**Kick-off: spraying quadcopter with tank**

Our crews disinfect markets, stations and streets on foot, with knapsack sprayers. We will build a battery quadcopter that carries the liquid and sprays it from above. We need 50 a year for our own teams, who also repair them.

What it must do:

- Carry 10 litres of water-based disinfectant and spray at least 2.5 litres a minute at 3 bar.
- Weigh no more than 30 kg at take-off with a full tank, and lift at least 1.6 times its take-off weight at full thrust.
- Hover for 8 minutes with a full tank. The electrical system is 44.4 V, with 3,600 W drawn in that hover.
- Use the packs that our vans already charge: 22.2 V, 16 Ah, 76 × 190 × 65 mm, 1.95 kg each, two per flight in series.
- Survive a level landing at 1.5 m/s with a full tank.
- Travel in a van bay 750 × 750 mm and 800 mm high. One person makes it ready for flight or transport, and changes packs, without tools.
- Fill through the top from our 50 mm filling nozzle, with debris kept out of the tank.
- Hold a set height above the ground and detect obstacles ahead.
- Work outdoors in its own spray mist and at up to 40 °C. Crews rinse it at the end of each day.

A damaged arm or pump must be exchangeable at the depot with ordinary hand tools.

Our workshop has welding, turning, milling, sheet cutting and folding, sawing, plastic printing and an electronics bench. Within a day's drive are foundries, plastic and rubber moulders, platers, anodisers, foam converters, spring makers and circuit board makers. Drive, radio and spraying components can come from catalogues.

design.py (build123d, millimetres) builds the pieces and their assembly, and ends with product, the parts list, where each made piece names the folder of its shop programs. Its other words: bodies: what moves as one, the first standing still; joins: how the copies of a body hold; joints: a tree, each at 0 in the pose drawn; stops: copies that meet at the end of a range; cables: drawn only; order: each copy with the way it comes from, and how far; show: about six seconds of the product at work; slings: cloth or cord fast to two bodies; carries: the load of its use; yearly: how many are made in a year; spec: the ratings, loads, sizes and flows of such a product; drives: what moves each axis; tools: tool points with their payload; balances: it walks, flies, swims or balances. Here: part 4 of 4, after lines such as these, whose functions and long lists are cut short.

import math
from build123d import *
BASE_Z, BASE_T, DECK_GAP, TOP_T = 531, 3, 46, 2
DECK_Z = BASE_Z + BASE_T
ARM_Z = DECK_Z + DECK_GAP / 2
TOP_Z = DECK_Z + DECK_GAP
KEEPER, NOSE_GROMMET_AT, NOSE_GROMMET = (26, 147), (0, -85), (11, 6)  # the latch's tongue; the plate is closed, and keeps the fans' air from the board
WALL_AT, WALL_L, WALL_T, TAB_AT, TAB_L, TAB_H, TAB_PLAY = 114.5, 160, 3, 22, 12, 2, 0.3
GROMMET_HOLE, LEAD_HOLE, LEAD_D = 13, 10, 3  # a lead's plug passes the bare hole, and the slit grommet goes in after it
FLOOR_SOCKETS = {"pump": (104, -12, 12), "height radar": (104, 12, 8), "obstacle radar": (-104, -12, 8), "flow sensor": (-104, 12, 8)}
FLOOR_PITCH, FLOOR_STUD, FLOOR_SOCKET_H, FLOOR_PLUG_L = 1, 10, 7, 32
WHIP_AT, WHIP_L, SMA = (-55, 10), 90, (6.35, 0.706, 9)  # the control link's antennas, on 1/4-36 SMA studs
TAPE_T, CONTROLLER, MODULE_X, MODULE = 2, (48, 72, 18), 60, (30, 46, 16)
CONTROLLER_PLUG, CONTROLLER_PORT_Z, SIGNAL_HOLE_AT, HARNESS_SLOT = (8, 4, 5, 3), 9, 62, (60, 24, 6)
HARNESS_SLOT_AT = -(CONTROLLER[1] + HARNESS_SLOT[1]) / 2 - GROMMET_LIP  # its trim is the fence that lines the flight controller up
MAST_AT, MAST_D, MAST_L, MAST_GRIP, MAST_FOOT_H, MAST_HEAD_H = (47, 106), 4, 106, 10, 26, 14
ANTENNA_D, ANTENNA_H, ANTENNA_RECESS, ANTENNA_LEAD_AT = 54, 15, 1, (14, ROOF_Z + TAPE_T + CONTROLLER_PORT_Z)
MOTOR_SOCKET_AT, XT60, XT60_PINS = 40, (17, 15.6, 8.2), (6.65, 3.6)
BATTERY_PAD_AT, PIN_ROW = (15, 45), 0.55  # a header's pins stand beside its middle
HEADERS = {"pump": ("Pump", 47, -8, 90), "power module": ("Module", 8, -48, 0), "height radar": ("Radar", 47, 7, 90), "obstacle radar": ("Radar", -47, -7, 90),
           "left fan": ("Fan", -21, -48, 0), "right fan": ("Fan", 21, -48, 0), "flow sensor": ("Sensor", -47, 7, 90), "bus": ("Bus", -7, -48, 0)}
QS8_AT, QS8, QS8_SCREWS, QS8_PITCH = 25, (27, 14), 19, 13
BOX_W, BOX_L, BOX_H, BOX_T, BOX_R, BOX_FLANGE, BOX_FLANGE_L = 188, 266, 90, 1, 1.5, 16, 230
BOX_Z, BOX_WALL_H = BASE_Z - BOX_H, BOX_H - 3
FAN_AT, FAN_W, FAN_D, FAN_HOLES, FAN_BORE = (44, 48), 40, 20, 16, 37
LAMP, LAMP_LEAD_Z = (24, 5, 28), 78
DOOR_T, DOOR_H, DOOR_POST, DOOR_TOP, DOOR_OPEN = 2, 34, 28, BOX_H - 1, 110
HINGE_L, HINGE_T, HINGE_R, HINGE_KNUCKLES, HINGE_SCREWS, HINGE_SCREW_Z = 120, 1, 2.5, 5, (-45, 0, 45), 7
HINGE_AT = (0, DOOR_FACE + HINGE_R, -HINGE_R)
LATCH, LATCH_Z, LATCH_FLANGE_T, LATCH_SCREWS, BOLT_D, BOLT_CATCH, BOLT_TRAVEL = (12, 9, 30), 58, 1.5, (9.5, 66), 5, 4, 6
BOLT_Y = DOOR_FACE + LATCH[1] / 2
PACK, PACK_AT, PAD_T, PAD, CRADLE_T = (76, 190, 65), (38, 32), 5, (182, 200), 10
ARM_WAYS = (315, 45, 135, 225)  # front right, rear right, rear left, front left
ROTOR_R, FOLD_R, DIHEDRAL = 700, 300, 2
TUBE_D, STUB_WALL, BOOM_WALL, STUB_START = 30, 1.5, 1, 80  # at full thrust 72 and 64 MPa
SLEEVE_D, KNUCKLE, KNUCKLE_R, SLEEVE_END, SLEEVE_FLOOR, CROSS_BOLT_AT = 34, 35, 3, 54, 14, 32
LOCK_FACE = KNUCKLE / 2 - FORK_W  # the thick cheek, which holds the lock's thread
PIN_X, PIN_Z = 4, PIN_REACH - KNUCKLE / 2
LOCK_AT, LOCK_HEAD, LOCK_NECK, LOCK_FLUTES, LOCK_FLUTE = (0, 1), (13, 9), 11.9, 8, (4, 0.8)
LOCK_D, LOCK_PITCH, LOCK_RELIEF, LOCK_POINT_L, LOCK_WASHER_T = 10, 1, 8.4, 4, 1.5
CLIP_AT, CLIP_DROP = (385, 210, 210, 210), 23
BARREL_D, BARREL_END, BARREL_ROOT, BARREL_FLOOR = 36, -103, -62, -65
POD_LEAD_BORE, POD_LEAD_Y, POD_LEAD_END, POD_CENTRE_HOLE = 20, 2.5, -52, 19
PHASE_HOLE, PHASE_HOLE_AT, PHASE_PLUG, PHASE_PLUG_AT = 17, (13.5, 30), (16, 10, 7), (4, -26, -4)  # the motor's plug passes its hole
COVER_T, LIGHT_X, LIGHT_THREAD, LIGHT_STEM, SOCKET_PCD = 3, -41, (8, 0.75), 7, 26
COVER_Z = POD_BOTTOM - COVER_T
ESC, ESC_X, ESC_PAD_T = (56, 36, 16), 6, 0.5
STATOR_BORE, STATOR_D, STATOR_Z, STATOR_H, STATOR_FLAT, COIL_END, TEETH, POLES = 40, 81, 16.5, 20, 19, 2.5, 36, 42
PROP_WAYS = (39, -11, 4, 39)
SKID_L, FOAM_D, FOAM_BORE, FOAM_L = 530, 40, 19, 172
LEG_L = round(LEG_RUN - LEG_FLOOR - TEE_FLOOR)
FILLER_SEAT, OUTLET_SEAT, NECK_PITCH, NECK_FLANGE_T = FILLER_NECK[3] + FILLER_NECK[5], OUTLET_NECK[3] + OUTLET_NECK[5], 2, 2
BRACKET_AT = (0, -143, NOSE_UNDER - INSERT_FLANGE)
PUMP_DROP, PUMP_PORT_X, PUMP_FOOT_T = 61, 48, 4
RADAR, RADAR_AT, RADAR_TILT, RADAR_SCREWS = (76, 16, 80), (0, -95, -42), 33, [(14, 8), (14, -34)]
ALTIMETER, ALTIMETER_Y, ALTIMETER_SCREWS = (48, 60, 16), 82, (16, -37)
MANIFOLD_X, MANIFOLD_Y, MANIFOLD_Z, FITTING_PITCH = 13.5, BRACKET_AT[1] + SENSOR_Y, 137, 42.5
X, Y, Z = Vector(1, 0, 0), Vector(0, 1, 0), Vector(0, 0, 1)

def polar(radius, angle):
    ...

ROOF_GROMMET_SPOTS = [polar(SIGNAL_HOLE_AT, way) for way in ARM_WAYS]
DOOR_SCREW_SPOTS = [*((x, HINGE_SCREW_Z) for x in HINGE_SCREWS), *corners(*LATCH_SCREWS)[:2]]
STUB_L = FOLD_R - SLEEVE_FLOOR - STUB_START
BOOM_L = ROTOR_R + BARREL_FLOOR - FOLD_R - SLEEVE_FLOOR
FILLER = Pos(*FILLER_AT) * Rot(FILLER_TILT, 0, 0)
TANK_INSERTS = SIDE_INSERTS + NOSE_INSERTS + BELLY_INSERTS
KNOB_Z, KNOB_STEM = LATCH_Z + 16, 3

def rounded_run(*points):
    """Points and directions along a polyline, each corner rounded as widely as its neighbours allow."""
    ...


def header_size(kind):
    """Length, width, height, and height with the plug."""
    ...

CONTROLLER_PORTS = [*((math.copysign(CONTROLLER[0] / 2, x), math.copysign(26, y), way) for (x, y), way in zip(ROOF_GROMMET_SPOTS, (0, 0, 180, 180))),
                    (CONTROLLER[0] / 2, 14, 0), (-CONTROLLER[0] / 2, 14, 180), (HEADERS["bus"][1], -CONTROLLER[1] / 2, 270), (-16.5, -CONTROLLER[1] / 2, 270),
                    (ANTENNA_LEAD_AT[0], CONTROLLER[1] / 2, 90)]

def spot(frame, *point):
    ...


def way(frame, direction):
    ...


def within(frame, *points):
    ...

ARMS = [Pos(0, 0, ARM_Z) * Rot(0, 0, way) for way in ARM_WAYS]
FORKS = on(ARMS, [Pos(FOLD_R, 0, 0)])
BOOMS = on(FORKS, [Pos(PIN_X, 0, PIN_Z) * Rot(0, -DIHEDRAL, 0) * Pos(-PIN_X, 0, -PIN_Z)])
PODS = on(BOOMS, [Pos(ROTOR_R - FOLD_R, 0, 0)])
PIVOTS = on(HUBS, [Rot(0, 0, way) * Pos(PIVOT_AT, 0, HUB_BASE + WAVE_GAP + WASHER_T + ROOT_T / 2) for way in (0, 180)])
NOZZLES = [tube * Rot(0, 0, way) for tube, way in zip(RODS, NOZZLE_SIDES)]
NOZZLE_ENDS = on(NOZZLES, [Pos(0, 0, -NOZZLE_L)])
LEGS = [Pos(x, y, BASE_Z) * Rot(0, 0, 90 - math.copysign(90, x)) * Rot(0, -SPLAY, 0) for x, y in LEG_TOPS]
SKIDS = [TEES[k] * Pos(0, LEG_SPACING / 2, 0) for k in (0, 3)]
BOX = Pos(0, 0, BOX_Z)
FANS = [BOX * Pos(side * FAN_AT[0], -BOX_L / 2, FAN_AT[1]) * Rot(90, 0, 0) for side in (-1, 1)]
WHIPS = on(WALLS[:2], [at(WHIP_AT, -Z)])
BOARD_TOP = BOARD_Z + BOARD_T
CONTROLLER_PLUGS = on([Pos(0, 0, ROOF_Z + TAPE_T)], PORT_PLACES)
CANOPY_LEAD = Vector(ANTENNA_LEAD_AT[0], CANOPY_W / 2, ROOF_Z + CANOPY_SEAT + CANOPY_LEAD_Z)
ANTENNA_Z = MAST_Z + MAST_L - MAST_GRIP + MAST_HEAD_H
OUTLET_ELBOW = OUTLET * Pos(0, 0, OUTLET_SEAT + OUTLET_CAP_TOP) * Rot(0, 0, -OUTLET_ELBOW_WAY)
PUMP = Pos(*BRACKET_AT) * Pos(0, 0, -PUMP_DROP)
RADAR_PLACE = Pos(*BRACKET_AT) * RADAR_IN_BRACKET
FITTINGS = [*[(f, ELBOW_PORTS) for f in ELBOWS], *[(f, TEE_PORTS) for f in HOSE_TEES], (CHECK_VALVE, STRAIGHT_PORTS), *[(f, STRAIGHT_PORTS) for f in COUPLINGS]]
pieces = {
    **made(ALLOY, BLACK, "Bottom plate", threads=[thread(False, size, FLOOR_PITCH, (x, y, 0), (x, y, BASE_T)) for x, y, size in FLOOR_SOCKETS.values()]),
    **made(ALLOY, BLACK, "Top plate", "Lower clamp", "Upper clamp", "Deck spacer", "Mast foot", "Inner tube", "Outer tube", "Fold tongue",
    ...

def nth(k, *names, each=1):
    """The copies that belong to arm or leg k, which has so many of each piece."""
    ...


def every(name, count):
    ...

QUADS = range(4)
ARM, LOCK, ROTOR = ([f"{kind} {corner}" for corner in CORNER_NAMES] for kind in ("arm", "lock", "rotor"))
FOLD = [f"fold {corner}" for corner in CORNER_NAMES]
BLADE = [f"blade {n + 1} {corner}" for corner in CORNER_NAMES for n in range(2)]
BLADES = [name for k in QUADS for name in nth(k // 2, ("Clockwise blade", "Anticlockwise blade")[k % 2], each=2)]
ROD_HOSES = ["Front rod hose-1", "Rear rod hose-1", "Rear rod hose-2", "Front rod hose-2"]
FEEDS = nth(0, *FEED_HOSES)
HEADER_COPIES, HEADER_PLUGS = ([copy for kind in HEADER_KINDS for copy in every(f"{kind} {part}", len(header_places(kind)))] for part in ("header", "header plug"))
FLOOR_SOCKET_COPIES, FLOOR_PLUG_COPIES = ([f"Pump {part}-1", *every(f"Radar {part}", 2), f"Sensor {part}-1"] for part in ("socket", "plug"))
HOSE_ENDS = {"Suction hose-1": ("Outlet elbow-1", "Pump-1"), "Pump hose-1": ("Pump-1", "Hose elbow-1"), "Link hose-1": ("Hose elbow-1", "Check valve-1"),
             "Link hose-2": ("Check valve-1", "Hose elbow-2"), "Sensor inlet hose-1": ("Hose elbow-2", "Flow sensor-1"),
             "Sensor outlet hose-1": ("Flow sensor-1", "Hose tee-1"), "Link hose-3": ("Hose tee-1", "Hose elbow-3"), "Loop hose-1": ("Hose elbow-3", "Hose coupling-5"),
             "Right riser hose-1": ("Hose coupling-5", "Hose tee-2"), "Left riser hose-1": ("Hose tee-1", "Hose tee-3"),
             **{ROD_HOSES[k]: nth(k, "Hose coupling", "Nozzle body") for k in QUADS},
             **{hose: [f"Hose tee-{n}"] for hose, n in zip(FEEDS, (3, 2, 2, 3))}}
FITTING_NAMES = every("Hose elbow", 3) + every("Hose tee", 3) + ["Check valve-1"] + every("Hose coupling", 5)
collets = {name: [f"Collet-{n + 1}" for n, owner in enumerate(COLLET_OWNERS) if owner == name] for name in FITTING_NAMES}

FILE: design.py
bodies = {"frame": ["Bottom plate-1"], "filler cap": ["Filler cap-1", "Filler gasket-1", "Vent valve-1"], "pump shaft": ["Pump rotor-1"],
          "left fan": ["Fan wheel-1"], "right fan": ["Fan wheel-2"], "latch": ["Latch bolt-1"],
          "door": [*nth(0, "Battery door", "Door leaf", "Latch case", "Door buffer"), *nth(0, "Door nut", "Door screw", each=len(DOOR_SCREW_SPOTS))]}
for k in QUADS:
    bodies[ARM[k]] = [*nth(k, "Fold tongue", "Tongue bush", "Pod bush", "Phase plug", "Bearing spring", "Tongue bolt", "Tongue nut", "Outer tube", "Motor pod",
                           "Pod bolt", "Pod nut", "Pod cover", "Thermal pad", "Speed controller", "Arm light", "Guard bottom", "Guard top", "Stator carrier", "Stator",
                           "Nozzle socket", "Drop rod", "Nozzle body", "Nozzle screw", "Nozzle nut", "Nozzle strainer", "Nozzle gasket", "Nozzle tip", "Nozzle cap", "Hose coupling"), ROD_HOSES[k],
                      *nth(k, "Cover screw", "Guard spacer", "Guard screw", "Bearing outer ring", "Rod bolt", "Rod nut", each=2),
                      *nth(k, "Pinch screw", "Guard post", "Post foot screw", "Post top screw", "Carrier screw", "Nozzle socket screw", each=4),
                      *collets[f"Hose coupling-{k + 1}"], *(nth(k, "Hose clip") if CLIP_AT[k] > FOLD_R else [])]
    bodies[LOCK[k]] = nth(k, "Lock screw")
    bodies[ROTOR[k]] = [*nth(k, "Motor shaft", "Bearing spacer", "Shaft retainer", "Retainer screw", "Motor bell", "Magnet ring", "Propeller hub", "Hub plate"),
                        *nth(k, "Bearing inner ring", "Blade bolt", "Wave washer", each=2), *nth(k, "Hub screw", "Friction washer", each=4)]
bodies.update({body: [copy] for body, copy in zip(BLADE, BLADES)})

joins = [["Mast-1", "Mast foot-1", "glue"], ["Mast head-1", "Mast-1", "glue"],  # in a jig that holds the two pins in line
         ["Mast pin-1", "Mast foot-1", "press"], ["Mast pin-2", "Mast head-1", "press"], ["Filler strainer-1", "Filler neck-1", "rests"],
         ["Battery pad-1", "Battery box-1", "glue"], ["Battery cradle-1", "Battery pad-1", "glue"], ["Door buffer-1", "Battery door-1", "glue"],
         # Double-sided tape
         ["Damping pad-1", "Top plate-1", "glue"], ["Flight controller-1", "Damping pad-1", "glue"], ["Power module-1", "Top plate-1", "glue"],
         ["Receiver-1", "Top plate-1", "glue"], ["Status lamp-1", "Front panel-1", "glue"], ["Antenna-1", "Mast head-1", "glue"],
         *[[copy, "Tank-1", "weld"] for copy in ["Filler neck-1", "Outlet neck-1", *every("Tank insert", len(TANK_INSERTS))]],  # spin welds
         ["Battery strap-1", "Battery box-1", "tie"],  # it closes by hook and loop
         *[[copy, "Distribution board-1", "solder"] for copy in every("Motor socket", 4) + every("Motor fuse", 4) + HEADER_COPIES],
         *[[*nth(n, f"{kind} plug", f"{kind} socket"), "press"] for kind, count in (("Battery", 2), ("Motor", 4)) for n in range(count)],  # their sprung contacts hold the plugs
         *[[plug, header, "press"] for plug, header in zip(HEADER_PLUGS, HEADER_COPIES)],
         *[[plug, "Flight controller-1", "press"] for plug in every("Controller plug", len(CONTROLLER_PORTS))],
         *[[copy, "Top plate-1", "press"] for copy in every("Canopy nut", 4)],
         *[[copy, sheet, "press"] for copy, sheet in zip(every("Box nut", 10), ["Battery box-1"] * 6 + ["Front panel-1"] * 4)],
         *[[copy, "Battery box-1", "press"] for copy in every("Hinge nut", len(HINGE_SCREWS))],
         *[[copy, "Battery door-1", "press"] for copy in every("Door nut", len(DOOR_SCREW_SPOTS))],
         *[[copy, "Pump bracket-1", "press"] for copy in every("Pump insert", 4)],  # knurled and melted in
         *[[hose, end, "press"] for hose, ends in HOSE_ENDS.items() for end in ends],  # a toothed collet grips each hose and an O-ring seals it
         *[[copy, name, "press"] for name in FITTING_NAMES for copy in collets[name]]]  # captive in their fittings as sold
for k in QUADS:
    joins += [[*nth(k, a, b), how] for a, b, how in (
        ("Pod bush", "Motor pod", "press"), ("Phase plug", "Speed controller", "press"),  # held by ribs and by sprung contacts
        ("Fold pin", "Fold fork", "press"), ("Motor shaft", "Motor bell", "press"), ("Magnet ring", "Motor bell", "press"),
        ("Inner tube", "Fold fork", "glue"), ("Outer tube", "Fold tongue", "glue"),  # epoxy, in a jig
        ("Stator", "Stator carrier", "glue"),  # retaining compound
        ("Fork bush", "Fold fork", "glue"), ("Tongue bush", "Fold tongue", "glue"),
        ("Lock washer", "Fold fork", "glue"), ("Thermal pad", "Pod cover", "glue"), ("Speed controller", "Thermal pad", "glue"),
        ("Retainer screw", "Motor shaft", "glue"), ("Arm light", "Pod cover", "glue"),  # thread lock
        ("Upper clamp", "Inner tube", "clamp"), ("Motor pod", "Outer tube", "clamp"), ("Nozzle body", "Drop rod", "clamp"), ("Skid tee", "Leg", "clamp"), ("Tank clamp", "Leg", "clamp"),
        ("Hose clip", "Outer tube" if CLIP_AT[k] > FOLD_R else "Inner tube", "clamp"))]
    joins += [[copy, *nth(k, holder), "glue"] for screw, count, holder in (("Blade bolt", 2, "Propeller hub"), ("Hub screw", 4, "Motor bell"), ("Carrier screw", 4, "Stator carrier"))
              for copy in nth(k, screw, each=count)]  # thread lock
    joins += [[f"Bearing outer ring-{2 * k + 1}", *nth(k, "Stator carrier"), "glue"], [*nth(k, "Arm pin"), f"Lower clamp-{2 * k + 1}", "press"]]
    joins += [[*nth(k, "Foam sleeve"), *nth(k // 2, "Skid"), "press"]]  # stretched on

FOLD_RANGE, BLADE_RANGE, LOCK_FREE, LOCK_OUT = 90 + DIHEDRAL, 91, 5, 11  # the lock frees the tongue after 5 turns and leaves its thread after 11


def stowed(k):
    """Before an arm folds: the hub across the arm, both blades laid back along it, and the lock's point drawn out of the tongue."""
    return {ROTOR[k]: (ARM_WAYS[k] - PROP_WAYS[k] + 90) % 360, BLADE[2 * k]: 90, BLADE[2 * k + 1]: -90, LOCK[k]: 360 * LOCK_FREE}


joints = [{"name": "pump shaft", "type": "hinge", "on": "frame", "moves": "pump shaft", "at": PUMP.position, "axis": X},
          *[{"name": fan, "type": "hinge", "on": "frame", "moves": fan, "at": place.position, "axis": -Y} for fan, place in zip(("left fan", "right fan"), FANS)],
          {"name": "filler cap", "type": "screw", "on": "frame", "moves": "filler cap", "at": FILLER.position, "axis": way(FILLER, Z), "pitch": NECK_PITCH,
           "range": [0, 2520], "comes_out": True},
          {"name": "door", "type": "hinge", "on": "frame", "moves": "door", "at": spot(BOX, *HINGE_AT), "axis": -X, "range": [0, DOOR_OPEN],
           "after": {"latch": BOLT_TRAVEL}, "holds_by": ["Latch bolt-1", "Bottom plate-1"]},
          {"name": "latch", "type": "slide", "on": "door", "moves": "latch", "at": spot(BOX, 0, BOLT_Y, KNOB_Z), "axis": -Z, "range": [0, BOLT_TRAVEL],
           "holds_by": ["Latch bolt-1", "Latch case-1"]}]
stops = [*[{"joint": "door", "at": end, "between": ["Battery door-1", other]} for end, other in ((0, "Battery box-1"), (DOOR_OPEN, "Tank-1"))],
         *[{"joint": "latch", "at": end, "between": ["Latch bolt-1", "Latch case-1"]} for end in (0, BOLT_TRAVEL)]]
for k in QUADS:
    joints += [{"name": LOCK[k], "type": "screw", "on": "frame", "moves": LOCK[k], "at": spot(FORKS[k], LOCK_AT[0], LOCK_FACE, LOCK_AT[1]),
                "axis": way(FORKS[k], -Y), "pitch": LOCK_PITCH, "range": [0, 360 * LOCK_OUT], "comes_out": True},
               {"name": FOLD[k], "type": "hinge", "on": "frame", "moves": ARM[k], "at": spot(FORKS[k], PIN_X, 0, PIN_Z), "axis": way(FORKS[k], Y),
                "range": [0, FOLD_RANGE], "after": stowed(k), "holds_by": nth(k, "Lock screw", "Fold tongue")},  # the lock has a seat for each end
               {"name": ROTOR[k], "type": "hinge", "on": ARM[k], "moves": ROTOR[k], "at": spot(PODS[k], 0, 0, STATOR_Z), "axis": way(PODS[k], Z)}]
    stops += [{"joint": FOLD[k], "at": end, "between": nth(k, "Fold tongue", "Fold fork")} for end in (0, FOLD_RANGE)]
    for n in (2 * k, 2 * k + 1):
        joints += [{"name": BLADE[n], "type": "hinge", "on": ROTOR[k], "moves": BLADE[n], "at": PIVOTS[n].position, "axis": way(PIVOTS[n], Z),
                    "range": [-BLADE_RANGE, BLADE_RANGE], "holds_by": [f"Friction washer-{2 * n + 1}", BLADES[n]]}]
        stops += [{"joint": BLADE[n], "at": end, "between": [BLADES[n], *nth(k, "Propeller hub")]} for end in (-BLADE_RANGE, BLADE_RANGE)]

# 100 rpm/V gives 0.095 N m an ampere: 3.2 N m at 33 A, 4.3 N m at 45 A, 4400 rpm unloaded at 44.4 V
# With a full tank each rotor hovers on 2.4 N m at 3100 rpm; at 45 A it lifts 12 kg, 1.8 times its share
drives = [*[{"joint": ROTOR[k], "by": nth(k, "Stator", "Magnet ring"), "rated": 3.2, "peak": 4.3, "speed": 26400} for k in QUADS],
          {"joint": "pump shaft", "by": ["Pump-1", "Pump rotor-1"], "rated": 0.15, "peak": 0.3, "speed": 18000},
          *[{"joint": fan, "by": nth(n, "Fan frame", "Fan wheel"), "rated": 0.001, "peak": 0.002, "speed": 42000} for n, fan in enumerate(("left fan", "right fan"))]]


# ================================================================ cables
def lay(body, *points):
    """A run on one body."""
    run = rounded_run(*points)
    return [[body, p, d] for n, (p, d) in enumerate(run) if n == 0 or (p - run[n - 1][0]).length > 0.3]


def cable(d, finish, *runs):
    return {"d": d, "finish": finish, "through": [point for run in runs for point in run]}


def in_bundle(points, shift):
    """One wire of a bundle: it starts so far beside the bundle's middle, and keeps its place round each bend."""
    ways, run = [(b - a).normalized() for a, b in zip(points, points[1:])], []
    for point, before, after in zip(points, [ways[0], *ways], [*ways, ways[-1]]):
        shift -= before * (shift.dot(before + after) / before.dot(before + after))
        run.append(point + shift)
    return run


def connector(name, top):
    """The top of a header's plug, and a corner above it at that height."""
    kind, x, y, _ = HEADERS[name]
    return [(x, y, BOARD_TOP + header_size(kind)[3]), (x, y, top)]


def from_port(n, lead):
    """The back of a plug in the flight controller, and a corner so far beyond it."""
    return within(CONTROLLER_PLUGS[n], X * CONTROLLER_PLUG[3], X * (CONTROLLER_PLUG[3] + lead))


def outside_lead(name, d, *below):
    """From a unit to its plug under the deck, and from the socket on to the board."""
    x, y, _ = FLOOR_SOCKETS[name]
    return [cable(d, BLACK_WIRE, lay("frame", *below, (x, y, BASE_Z - 86), (x, y, BASE_Z - 1 - FLOOR_PLUG_L))),
            cable(LEAD_D, BLACK_WIRE, lay("frame", (x, y, DECK_Z + FLOOR_SOCKET_H), (x, y, TOP_Z - 6), *connector(name, TOP_Z - 6)[::-1]))]


LOOM_D, LOOM_LANE, LOOM_COIL, LOOM_PITCH, LOOM_WIRES = 10, (7.3, 2), 9.5, 100, [(2.25, 0), (-2.25, 0), (0, 3.2)]  # plus, minus and pulses in one braided sleeve
PLUG_Z, PLUG_END = BOARD_TOP + XT60[2] / 2 - ARM_Z, MOTOR_SOCKET_AT + XT60[0] / 2 + 12


def loom(k):
    """The sleeve's middle, inboard and outboard of the fold. It passes all three cross bolts on one side, and two loose turns give the 20 mm that folding draws."""
    turns = [(60 + LOOM_PITCH * n / 6, *polar(LOOM_COIL, 60 * n + 30)) for n in range(13)]
    return ([*within(ARMS[k], (STUB_START - 4, 0, PLUG_Z), (120, 0, PLUG_Z), (220, *LOOM_LANE)), *within(FORKS[k], (-CROSS_BOLT_AT, *LOOM_LANE), (-SLEEVE_FLOOR - 4, 5.6, 4))],
            [*within(BOOMS[k], (SLEEVE_FLOOR + 4, 5.6, 4), (CROSS_BOLT_AT, *LOOM_LANE), *turns), *within(PODS[k], (BARREL_END, 6.6, 0), (POD_LEAD_END, 6.6, 0))])


RED_WIRE, BLACK_WIRE = "#d8362c rubber", "black rubber"
# Rails
#     four speed controllers, 45 A each: their own fuses F5 to F8, 60 A; XT60 and two 12 AWG wires in each arm; three phase leads from each stator to an MT60 plug in its controller, where the direction is set; no brake, no encoder
#     pump, 1.4 A, 2.8 A peak: its own fuse F1, 4 A; VH header and M12 socket
#     power module, 0.5 A: its own fuse F2, 3 A; VH header
#   12 V, 0.6 A: converter on the board, with its own fuse F3, 1 A; two fans and two radars on XH headers, the radars through four-pole M8 sockets
#   5 V, 1.5 A: power module; flight controller, receiver, antenna and status lamp. Each arm light is fed by its speed controller
#     flow sensor, 20 mA: resettable fuse F4; PH header and three-pole M8 socket
# Signals: a pulse lead from the flight controller to each speed controller; pump pulse, flow pulse and the radars' CAN bus over the board; a coaxial lead to each link antenna
# Stop: the transmitter's motor stop cuts all pulses; pulling a battery plug opens the only supply
ESC_FACE, PHASE_LOOP = ESC_X - ESC[0] / 2, (-33, -8.3)  # the phase leads loop round the controller, so that the cover comes down far enough to reach their plug
cables = []
for k in QUADS:
    inboard, outboard = loom(k)
    cables.append(cable(LOOM_D, "#1c1c1e rubber", lay("frame", *inboard), lay(ARM[k], *outboard)))
    starts = [*([spot(ARMS[k], PLUG_END, s * XT60_PINS[1], PLUG_Z)] for s in (1, -1)),
              [*from_port(k, 10), (*ROOF_GROMMET_SPOTS[k], ANTENNA_LEAD_AT[1]), spot(ARMS[k], SIGNAL_HOLE_AT, 0, PLUG_Z + LOOM_WIRES[2][1])]]
    for start, (y, z), d, colour in zip(starts, LOOM_WIRES, (4.5, 4.5, 2.5), (RED_WIRE, BLACK_WIRE, BLACK_WIRE)):
        run = in_bundle([*inboard, *outboard, spot(PODS[k], ESC_FACE, 6.6, 0.5)], way(ARMS[k], (0, y, z)))
        cables.append(cable(d, colour, lay("frame", *start, *run[:len(inboard)]), lay(ARM[k], *run[len(inboard):])))
    (x, y, z), (loop_x, loop_z) = PHASE_PLUG_AT, PHASE_LOOP
    phases = [Vector(p) for p in ((x - PHASE_PLUG[1], y, z), (loop_x, y, loop_z), (loop_x, -y, loop_z), (*PHASE_HOLE_AT, loop_z), (*PHASE_HOLE_AT, STATOR_Z - COIL_END))]
    cables += [cable(3.5, colour, lay(ARM[k], *within(PODS[k], *in_bundle(phases, Vector(0, *polar(2.1, 90 + 120 * n))))))
               for n, colour in enumerate((RED_WIRE, BLACK_WIRE, "#e0b020 rubber"))]
    cables.append(cable(1.2, BLACK_WIRE, lay(ARM[k], *within(PODS[k], (LIGHT_X, 0, COVER_Z + LIGHT_STEM), (LIGHT_X, 0, -2), (ESC_FACE, 0, -2)))))

# Battery leads, the series link and the leads to the board
PACK_BACK, LEAD_Z, PLUG_BACK, SOCKET_BACK = PACK_AT[1] + PACK[1] / 2, BOX_Z + DOOR_H + 9, WALL_AT + WALL_T / 2 + 30, WALL_AT + WALL_T / 2 - 12
OUTER_PIN, INNER_PIN = QS8_AT + QS8_PITCH / 2, QS8_AT - QS8_PITCH / 2
for s, bulge, outer, inner in ((1, 110, RED_WIRE, BLACK_WIRE), (-1, 70, BLACK_WIRE, RED_WIRE)):
    cables += [cable(6, outer, lay("frame", (s * 58, PACK_BACK, LEAD_Z), (s * 58, 150, LEAD_Z), (s * bulge, 168, LEAD_Z), (s * 70, 216, LEAD_Z + 4), (s * OUTER_PIN, 190, LEAD_Z + 36),
                                   (s * OUTER_PIN, 180, ARM_Z), (s * OUTER_PIN, PLUG_BACK, ARM_Z))),
               cable(6, inner, lay("frame", (s * 24, PACK_BACK, LEAD_Z), (s * 24, 176, LEAD_Z), (s * INNER_PIN, 176, ARM_Z), (s * INNER_PIN, PLUG_BACK, ARM_Z))),
               cable(6, outer, lay("frame", (s * OUTER_PIN, SOCKET_BACK, ARM_Z), (s * OUTER_PIN, 90, ARM_Z), (s * BATTERY_PAD_AT[0], 64, BOARD_TOP + 3.1), (s * BATTERY_PAD_AT[0], BATTERY_PAD_AT[1], BOARD_TOP + 3.1)))]
cables.append(cable(6, BLACK_WIRE, lay("frame", (INNER_PIN, SOCKET_BACK, ARM_Z), (INNER_PIN, 84, ARM_Z + 1), (-INNER_PIN, 84, ARM_Z + 1), (-INNER_PIN, SOCKET_BACK, ARM_Z))))

# Avionics
AVIONICS_Z, FRONT_Y, (LAMP_X, _, _) = ANTENNA_LEAD_AT[1], -BOX_L / 2, CONTROLLER_PORTS[7]
NOSE_Y, UNDER_ROOF = NOSE_GROMMET_AT[1], TOP_Z - 10
cables += [cable(LEAD_D, BLACK_WIRE, lay("frame", *connector("bus", AVIONICS_Z), from_port(6, 0)[0])),
           cable(LEAD_D, BLACK_WIRE, lay("frame", *connector("power module", AVIONICS_Z), (30, -60, AVIONICS_Z), (MODULE_X + 5, -60, AVIONICS_Z), (MODULE_X + 5, -MODULE[1] / 2, AVIONICS_Z))),
           *[cable(LEAD_D, BLACK_WIRE, lay("frame", *from_port(n, MODULE_X - (MODULE[0] + CONTROLLER[0]) / 2 - CONTROLLER_PLUG[3]))) for n in (4, 5)],
           cable(2, BLACK_WIRE, lay("frame", (0, FRONT_Y - 2.5, BOX_Z + FAN_AT[1] + LAMP[2] / 2), (0, FRONT_Y - 12, BOX_Z + LAMP_LEAD_Z), (0, FRONT_Y - 1.5, BOX_Z + LAMP_LEAD_Z),
                                    *((0, NOSE_Y - 1.9, z) for z in (BOX_Z + LAMP_LEAD_Z, BASE_Z - 2, DECK_Z + 2, UNDER_ROOF + 5)), (LAMP_X, HARNESS_SLOT_AT - 4, UNDER_ROOF + 5),
                                    (LAMP_X, HARNESS_SLOT_AT - 4, AVIONICS_Z), from_port(7, 0)[0])),
           cable(LEAD_D, BLACK_WIRE, lay("frame", (MAST_AT[0] + 16, MAST_AT[1] + 13, ANTENNA_Z - ANTENNA_RECESS), (MAST_AT[0] + 16, MAST_AT[1] + 13, ANTENNA_Z - 35),
                                         (MAST_AT[0] + 28, MAST_AT[1] + 22, ANTENNA_Z - 60), (ANTENNA_LEAD_AT[0], 125, AVIONICS_Z + 25), CANOPY_LEAD + Y * 26, CANOPY_LEAD - Y * 14, *from_port(8, 10)[::-1]))]
cables += [cable(2.5, BLACK_WIRE, lay("frame", (s * FAN_AT[0], FRONT_Y, BOX_Z + FAN_AT[1]), (s * FAN_AT[0], -115, BOX_Z + FAN_AT[1]),
                                      *((s * 1.3, NOSE_Y + 0.8, z) for z in (BASE_Z - 25, BASE_Z - 2, DECK_Z + 2, UNDER_ROOF - 3)),
                                      *connector(name, UNDER_ROOF - 3)[::-1])) for s, name in ((-1, "left fan"), (1, "right fan"))]
for s, whip, (x, y) in zip((1, -1), WHIPS, ROOF_GROMMET_SPOTS[2:]):
    cables.append(cable(1.8, BLACK_WIRE, lay("frame", (-MODULE_X, s * MODULE[1] / 2, AVIONICS_Z), (-MODULE_X, y + s * 2, AVIONICS_Z), (x - 2, y + s * 2, AVIONICS_Z), (x - 2, y + s * 2, UNDER_ROOF),
                                             *within(whip, (-26, 0, -42), (0, 0, -17), (0, 0, -SMA[2])))))

# Pump, radars and flow sensor: round the tank and up to their sockets
PUMP_Y, PUMP_Z = BRACKET_AT[1], BRACKET_AT[2] - PUMP_DROP
cables += [*outside_lead("height radar", 4, (0, ALTIMETER_Y + ALTIMETER[1] / 2, 248), (0, 140, 248), (74, 110, 254), (146, 50, 335), (158, 52, 445)),
           *outside_lead("pump", 4, (24, PUMP_Y + 25, PUMP_Z + 18), (24, PUMP_Y + 45, PUMP_Z + 18), (84, -92, 282), (142, -28, 345), (142, -18, 440)),
           *outside_lead("obstacle radar", 4, spot(RADAR_PLACE, -RADAR[0] / 2, 0, 34), spot(RADAR_PLACE, -RADAR[0] / 2 - 20, 0, 34), (-90, -186, 304), (-116, -178, 360), (-144, -100, 440)),
           *outside_lead("flow sensor", 3, (-10, MANIFOLD_Y + 11, 226), (-10, MANIFOLD_Y + 21, 222), (-10, MANIFOLD_Y + 29, 200), (-30, -60, 188), (-30, 70, 192), (-34, 140, 240), (-104, 90, 290),
                         (-143, -14, 345), (-141, -26, 440))]

# ================================================================ order of assembly
HERE = Location()


def step(copies, direction=Z, travel=40, frame=HERE, **more):
    return {"put": [copies] if isinstance(copies, str) else copies, "from": way(frame, direction), "travel": travel, **more}


def group(name, first, *steps):
    return {"group": name, "steps": [{"put": [first] if isinstance(first, str) else first}, *steps]}


def fitted(name):
    """A push-in fitting with its collets."""
    frame, ways = FITTINGS[FITTING_NAMES.index(name)]
    return group(name.lower(), name, *[step(copy, w, 10, frame) for copy, w in zip(collets[name], ways)])


def pod_steps(k):
    pod, nozzle = PODS[k], NOZZLES[k]
    one, two, four = (lambda *names, each=each: nth(k, *names, each=each) for each in (1, 2, 4))
    outer, inner = two("Bearing outer ring"), two("Bearing inner ring")
    return [group(f"stator {k + 1}", one("Stator carrier"), step([outer[0], inner[0]], -Z, 10, pod), step(one("Bearing spacer"), Z, 25, pod),
                  step(one("Bearing spring"), Z, 12, pod), step([outer[1], inner[1]], Z, 10, pod), step(one("Stator"), Z, 25, pod)),
            group(f"bell {k + 1}", one("Motor bell"), step(one("Motor shaft"), Z, 40, pod), step(one("Magnet ring"), -Z, 20, pod)),
            group(f"cover {k + 1}", one("Pod cover"), step(one("Arm light"), -Z, 15, pod), step(one("Nozzle socket"), -Z, 20, pod),
                  step(four("Nozzle socket screw"), -Z, 35, pod), step(one("Thermal pad"), Z, 10, pod), step(one("Speed controller"), Z, 20, pod), step(one("Phase plug"), -X, 10, pod)),
            group(f"guard {k + 1}", one("Guard bottom"), step(four("Guard post"), Z, 10, pod), step(four("Post foot screw"), -Z, 12, pod),
                  step(one("Guard top"), Z, 10, pod), step(four("Post top screw"), Z, 12, pod)),
            group(f"nozzle {k + 1}", one("Nozzle body"), step(one("Nozzle strainer"), -Z, 20, pod), step(one("Nozzle gasket"), -Z, 10, pod),
                  step(one("Nozzle tip"), -Z, 10, pod), step(one("Nozzle cap"), -Z, 25, pod)),
            group(f"pod {k + 1}", one("Motor pod"), step(one("Pod bush"), -X, 50, pod), step(f"@stator {k + 1}", Z, 15, pod), step(four("Carrier screw"), -Z, 35, pod), step(f"@bell {k + 1}", Z, 40, pod),
                  step(one("Shaft retainer"), -Z, 30, pod), step(one("Retainer screw"), -Z, 35, pod), step(f"@cover {k + 1}", -Z, 25, pod), step(two("Cover screw"), -Z, 12, pod),
                  step(two("Guard spacer"), -Z, 10, pod), step(f"@guard {k + 1}", X, 50, pod), step(two("Guard screw"), -Z, 25, pod), step(one("Drop rod"), -Z, 50, pod),
                  step(two("Rod bolt"), -Y, 30, nozzle), step(two("Rod nut"), Y, 12, nozzle), step(f"@nozzle {k + 1}", -Z, 20, pod),
                  step(one("Nozzle screw"), X, 20, nozzle), step(one("Nozzle nut"), -X, 12, nozzle))]


def arm_steps(k):
    fork, boom = FORKS[k], BOOMS[k]
    one = lambda *names: nth(k, *names)
    clip = step(one("Hose clip"), X, BOOM_L, boom) if CLIP_AT[k] > FOLD_R else step(one("Hose clip"), -X, STUB_L, fork)
    return [*pod_steps(k),
            group(f"arm {k + 1}", one("Fold fork"), step(one("Fold tongue"), X, 30, boom), step(one("Fold pin"), Y, 45, fork), step(one("Lock washer"), -Y, 5, fork),
                  step(one("Lock screw"), -Y, 20, fork), step(one("Fork bush"), -X, 50, fork), step(one("Tongue bush"), X, 50, boom),
                  step(one("Inner tube"), -X, 45, fork), step(one("Fork bolt"), Z, 50, fork), step(one("Fork nut"), -Z, 15, fork),
                  step(one("Outer tube"), X, 45, boom), step(one("Tongue bolt"), Z, 50, boom), step(one("Tongue nut"), -Z, 15, boom), clip,
                  step(f"@pod {k + 1}", X, 45, boom), step(one("Pod bolt"), Z, 50, boom), step(one("Pod nut"), -Z, 15, boom), step(nth(k, "Pinch screw", each=4), Z, 20, boom))]


def propeller_steps(k):
    washers = nth(k, "Friction washer", each=4)
    return [step(copies, Z, 35, PODS[k]) for copies in (nth(k, "Propeller hub"), nth(k, "Wave washer", each=2), washers[::2], BLADES[2 * k:2 * k + 2], washers[1::2], nth(k, "Hub plate"),
                                                        nth(k, "Hub screw", each=4), nth(k, "Blade bolt", each=2))]


def leg_steps(k):
    leg = LEGS[k]
    return [step(nth(k, "Leg"), -Z, 40, leg), step(nth(k, "Leg bolt"), -Y, 35, leg), step(nth(k, "Leg nut"), Y, 12, leg),
            step(nth(k, "Tank clamp"), -Z, LEG_L, leg), step(nth(k, "Tank clamp screw"), -Y, 20, leg), step(nth(k, "Tank clamp nut"), Y, 12, leg)]


def skid_steps(n):
    skid, sleeves = SKIDS[n], nth(n, "Foam sleeve", each=2)
    ends = (2 * n, 2 * n + 1)
    return [group(f"skid {n + 1}", nth(n, "Skid"), *[step(nth(k, "Skid tee"), Y * (2 * (k % 2) - 1), SKID_L / 2) for k in ends],
                  step(nth(n, "Skid bolt", each=2), X, 40, skid), step(nth(n, "Skid nut", each=2), -X, 12, skid),
                  step(sleeves[0], -Y, FOAM_L + 5, skid), step(sleeves[1], Y, FOAM_L + 5, skid)),
            step(f"@skid {n + 1}", -Z, 40, skid), step(nth(n, "Tee screw", each=2), -Y, 20, skid), step(nth(n, "Tee nut", each=2), Y, 12, skid)]


box_nuts, box_screws, door_screws = every("Box nut", 10), every("Box screw", 10), every("Door screw", 5)
inserts, tank_screws, bracket_screws = every("Tank insert", len(TANK_INSERTS)), every("Tank screw", 8), every("Bracket screw", 6)
ROOF_PLUGS = nth(0, "Module header plug", "Bus header plug")  # reached through the slot in the top plate
order = [
    {"put": ["Bottom plate-1"]}, step(FLOOR_SOCKET_COPIES, Z, 15), step(every("Deck spacer", 8) + every("Board post", 4) + every("Lower clamp", 8), Z, 10),
    step(every("Spacer foot screw", 8) + every("Post screw", 4) + every("Clamp foot screw", 16), -Z, 15), step(every("Arm pin", 4), Z, 12),
    step(every("Leg socket", 4), -Z, 15), step(every("Leg socket screw", 16), Z, 15),
    group("front panel", "Front panel-1", step(box_nuts[6:8], -Z, 5), step(box_nuts[8:], Z, 5), step("Status lamp-1", -Y, 10), step("Lamp grommet-1", -Y, 10),
          *[step(nth(n, "Fan frame", "Fan wheel"), -Y, 10) for n in range(2)], step(every("Mist separator", 2), -Y, 10), step(every("Fan screw", 4), -Y, 40), step(every("Fan nut", 4), Y, 20)),
    group("box", "Battery box-1", step(box_nuts[:6], -Z, 5), step(every("Hinge nut", 3), Z, 5), step("Battery pad-1", Y, BOX_L), step("Battery cradle-1", Y, BOX_L),
          step("@front panel", -Y, 25), step(box_screws[8:], -Z, 12)),
    step("@box", -Z, 100), step(box_screws[:8], Z, 12), step("Floor grommet-1", Z, 10),

    group("board", "Distribution board-1", step(every("Motor socket", 4) + every("Motor fuse", 4) + HEADER_COPIES, Z, 15)),
    step("@board", Z, 50), step(every("Board screw", 4), Z, 12), step([plug for plug in HEADER_PLUGS if plug not in ROOF_PLUGS], Z, 15),
    *[s for k in QUADS for s in (*arm_steps(k), step(f"@arm {k + 1}", Z, 60), step(nth(k, "Motor plug"), X, 10, ARMS[k]))], step(every("Upper clamp", 4), Z, 40), step(every("Clamp screw", 16), Z, 35),
    group("rear wall", "Rear wall-1", step(every("Battery socket", 2), Y, 20), step(every("Socket screw", 4), Y, 20), step(every("Socket nut", 4), -Y, 15),
          step("Link antenna-1", Y, 12), step("Antenna nut-1", -Y, 10)),
    group("left wall", "Left wall-1", step("Link antenna-2", -X, 12), step("Antenna nut-2", X, 10)),
    step("@rear wall", Z, 60), step("@left wall", Z, 60), step(every("Deck wall", 2), Z, 60),
    group("mast", "Mast foot-1", step("Mast pin-1", -Z, 8), step("Mast-1", Z, 15), step("Mast head-1", Z, 15), step("Mast pin-2", Z, 8)),
    group("roof", "Top plate-1", step(every("Canopy nut", 4), -Z, 5), step([*every("Roof grommet", 4), "Roof trim-1"], Z, 10), step("@mast", Z, 10), step("Mast screw-1", -Z, 12)),
    step("@roof", Z, 20), step(every("Roof screw", 16) + every("Spacer top screw", 8), Z, 15),
    *[s for k in QUADS for s in leg_steps(k)], *skid_steps(0), *skid_steps(1),
    # The packs go in unplugged, ahead of the door, which is fitted shut
    *[step(pack, Y, BOX_L) for pack in every("Battery pack", 2)], {"put": ["Battery strap-1"], "in_place": "threaded"},
    group("door", "Battery door-1", step(every("Door nut", 5), -Y, 5), step("Door buffer-1", -Y, 20), step(["Box leaf-1", "Door leaf-1"], Y, 25), step(door_screws[:3], Y, 10)),
    step("@door", Y, 25), step(every("Hinge screw", 3), -Z, 10),
    {"put": ["Latch case-1", "Latch bolt-1"], "path": [-Z * BOLT_TRAVEL, Y * 25]}, step(door_screws[3:], Y, 10),
    group("outlet cap", "Outlet cap-1", step("Outlet gasket-1", Z, 20), step("Outlet elbow-1", -Z, 15)),
    group("tank", "Tank-1", step("Filler neck-1", Z, 10, FILLER), step("Outlet neck-1", -Z, 10), step(inserts[:4], X, 15), step(inserts[4:8], -X, 15), step(inserts[8:], -Z, 15),
          step("Outlet filter-1", -Z, 45), step("@outlet cap", -Z, 20), step("Height radar-1", -Z, 10), step(bracket_screws[4:], -Z, 15)),
    step("@tank", -Z, 200), step(tank_screws[:4], X, 20), step(tank_screws[4:], -X, 20),
    group("bracket", "Pump bracket-1", step(every("Pump insert", 4), -Z, 10), step("Flow sensor-1", -Z, 80), step(every("Sensor screw", 2), Z, 15),
          step("Obstacle radar-1", -Y, 30, RADAR_PLACE), step(every("Radar screw", 4)[:2], X, 15), step(every("Radar screw", 4)[2:], -X, 15)),
    step("@bracket", -Z, 40), step(bracket_screws[:4], -Z, 30), step(["Pump-1", "Pump rotor-1"], -Z, 90), step(every("Pump screw", 4), -Z, 15),
    *[s for name in FITTING_NAMES[:4] + FITTING_NAMES[6:] for s in (fitted(name), step("@" + name.lower(), -Z, 30))],
    *[s for name, side in zip(FITTING_NAMES[4:6], (X, -X)) for s in (fitted(name), step("@" + name.lower(), side, 30))],
    *[{"put": [hose], "in_place": "threaded"} for hose in HOSE_ENDS],  # each is bent by hand and pushed into its two fittings
    *[{"put": plugs, "path": [-Z * FLOOR_STUD, side * 80]} for plugs, side in ((FLOOR_PLUG_COPIES[:2], X), (FLOOR_PLUG_COPIES[2:], -X))], step("Filler strainer-1", Z, 45, FILLER),
    group("filler cap", "Filler cap-1", step("Filler gasket-1", -Z, 20, FILLER), step("Vent valve-1", Z, 15, FILLER)), step("@filler cap", Z, 20, FILLER),
    step(["Damping pad-1", "Power module-1", "Receiver-1"], Z, 15), step(ROOF_PLUGS, Z, 45), step("Flight controller-1", Z, 20), step("Antenna-1", Z, 10),
    *[step(nth(n, "Controller plug"), X, 8, place) for n, place in enumerate(CONTROLLER_PLUGS)], step("Canopy gasket-1", Z, 30),
    group("canopy", "Canopy-1", step("Canopy grommet-1", Y, 10)), step("@canopy", Z, 30), step(every("Canopy screw", 4), Z, 15),
    *[s for k in QUADS for s in propeller_steps(k)], step(every("Battery plug", 2), Y, 15)]

running = lambda turns: {**{ROTOR[k]: 360 * turns * (-1, 1)[k % 2] for k in QUADS}, "pump shaft": 360 * turns, "left fan": 720 * turns, "right fan": 720 * turns}
show = [{"move": running(6), "seconds": 2.6, "steady": True},
        {"move": {"latch": BOLT_TRAVEL, **{joint: running(6).get(joint, 0) + angle for k in QUADS for joint, angle in stowed(k).items()}}, "seconds": 0.8},
        {"move": {"door": DOOR_OPEN, **dict.fromkeys(FOLD, FOLD_RANGE)}, "seconds": 0.9},
        {"move": dict.fromkeys(LOCK, 0), "seconds": 0.4}, {"move": dict.fromkeys(LOCK, 360 * LOCK_FREE), "seconds": 0.3},
        {"move": dict.fromkeys(["door", *FOLD], 0), "seconds": 0.9}, {"move": dict.fromkeys(["latch", *BLADE, *LOCK], 0), "seconds": 0.6}]

product = {
    "name": "Spraying quadcopter, 10 litres",
    "yearly": 50,
    "pieces": pieces, "bodies": bodies, "joins": joins, "joints": joints, "stops": stops, "drives": drives, "cables": cables, "order": order, "show": show,
    "slings": [[hose, "frame", arm] for hose, arm in zip(FEEDS, ARM)],  # each feed hose is fast to the frame and to its arm, and bends at the fold
    "tools": [{"on": "Tank-1", "at": [0, 0, 350], "payload_kg": 10}],
    "carries": [{"on": ["Tank-1"], "newtons": 98}],
    "balances": True,  # it flies
    "spec": {"grams": 14500,
             "volts": 44.4, "watts": 3600,
             "flows": [{"of": "water", "bar": 3, "in": spot(OUTLET_ELBOW, 0, 0, 0), "out": spot(end, 0, 0, -8), "bore": 4} for end in NOZZLE_ENDS]},
}
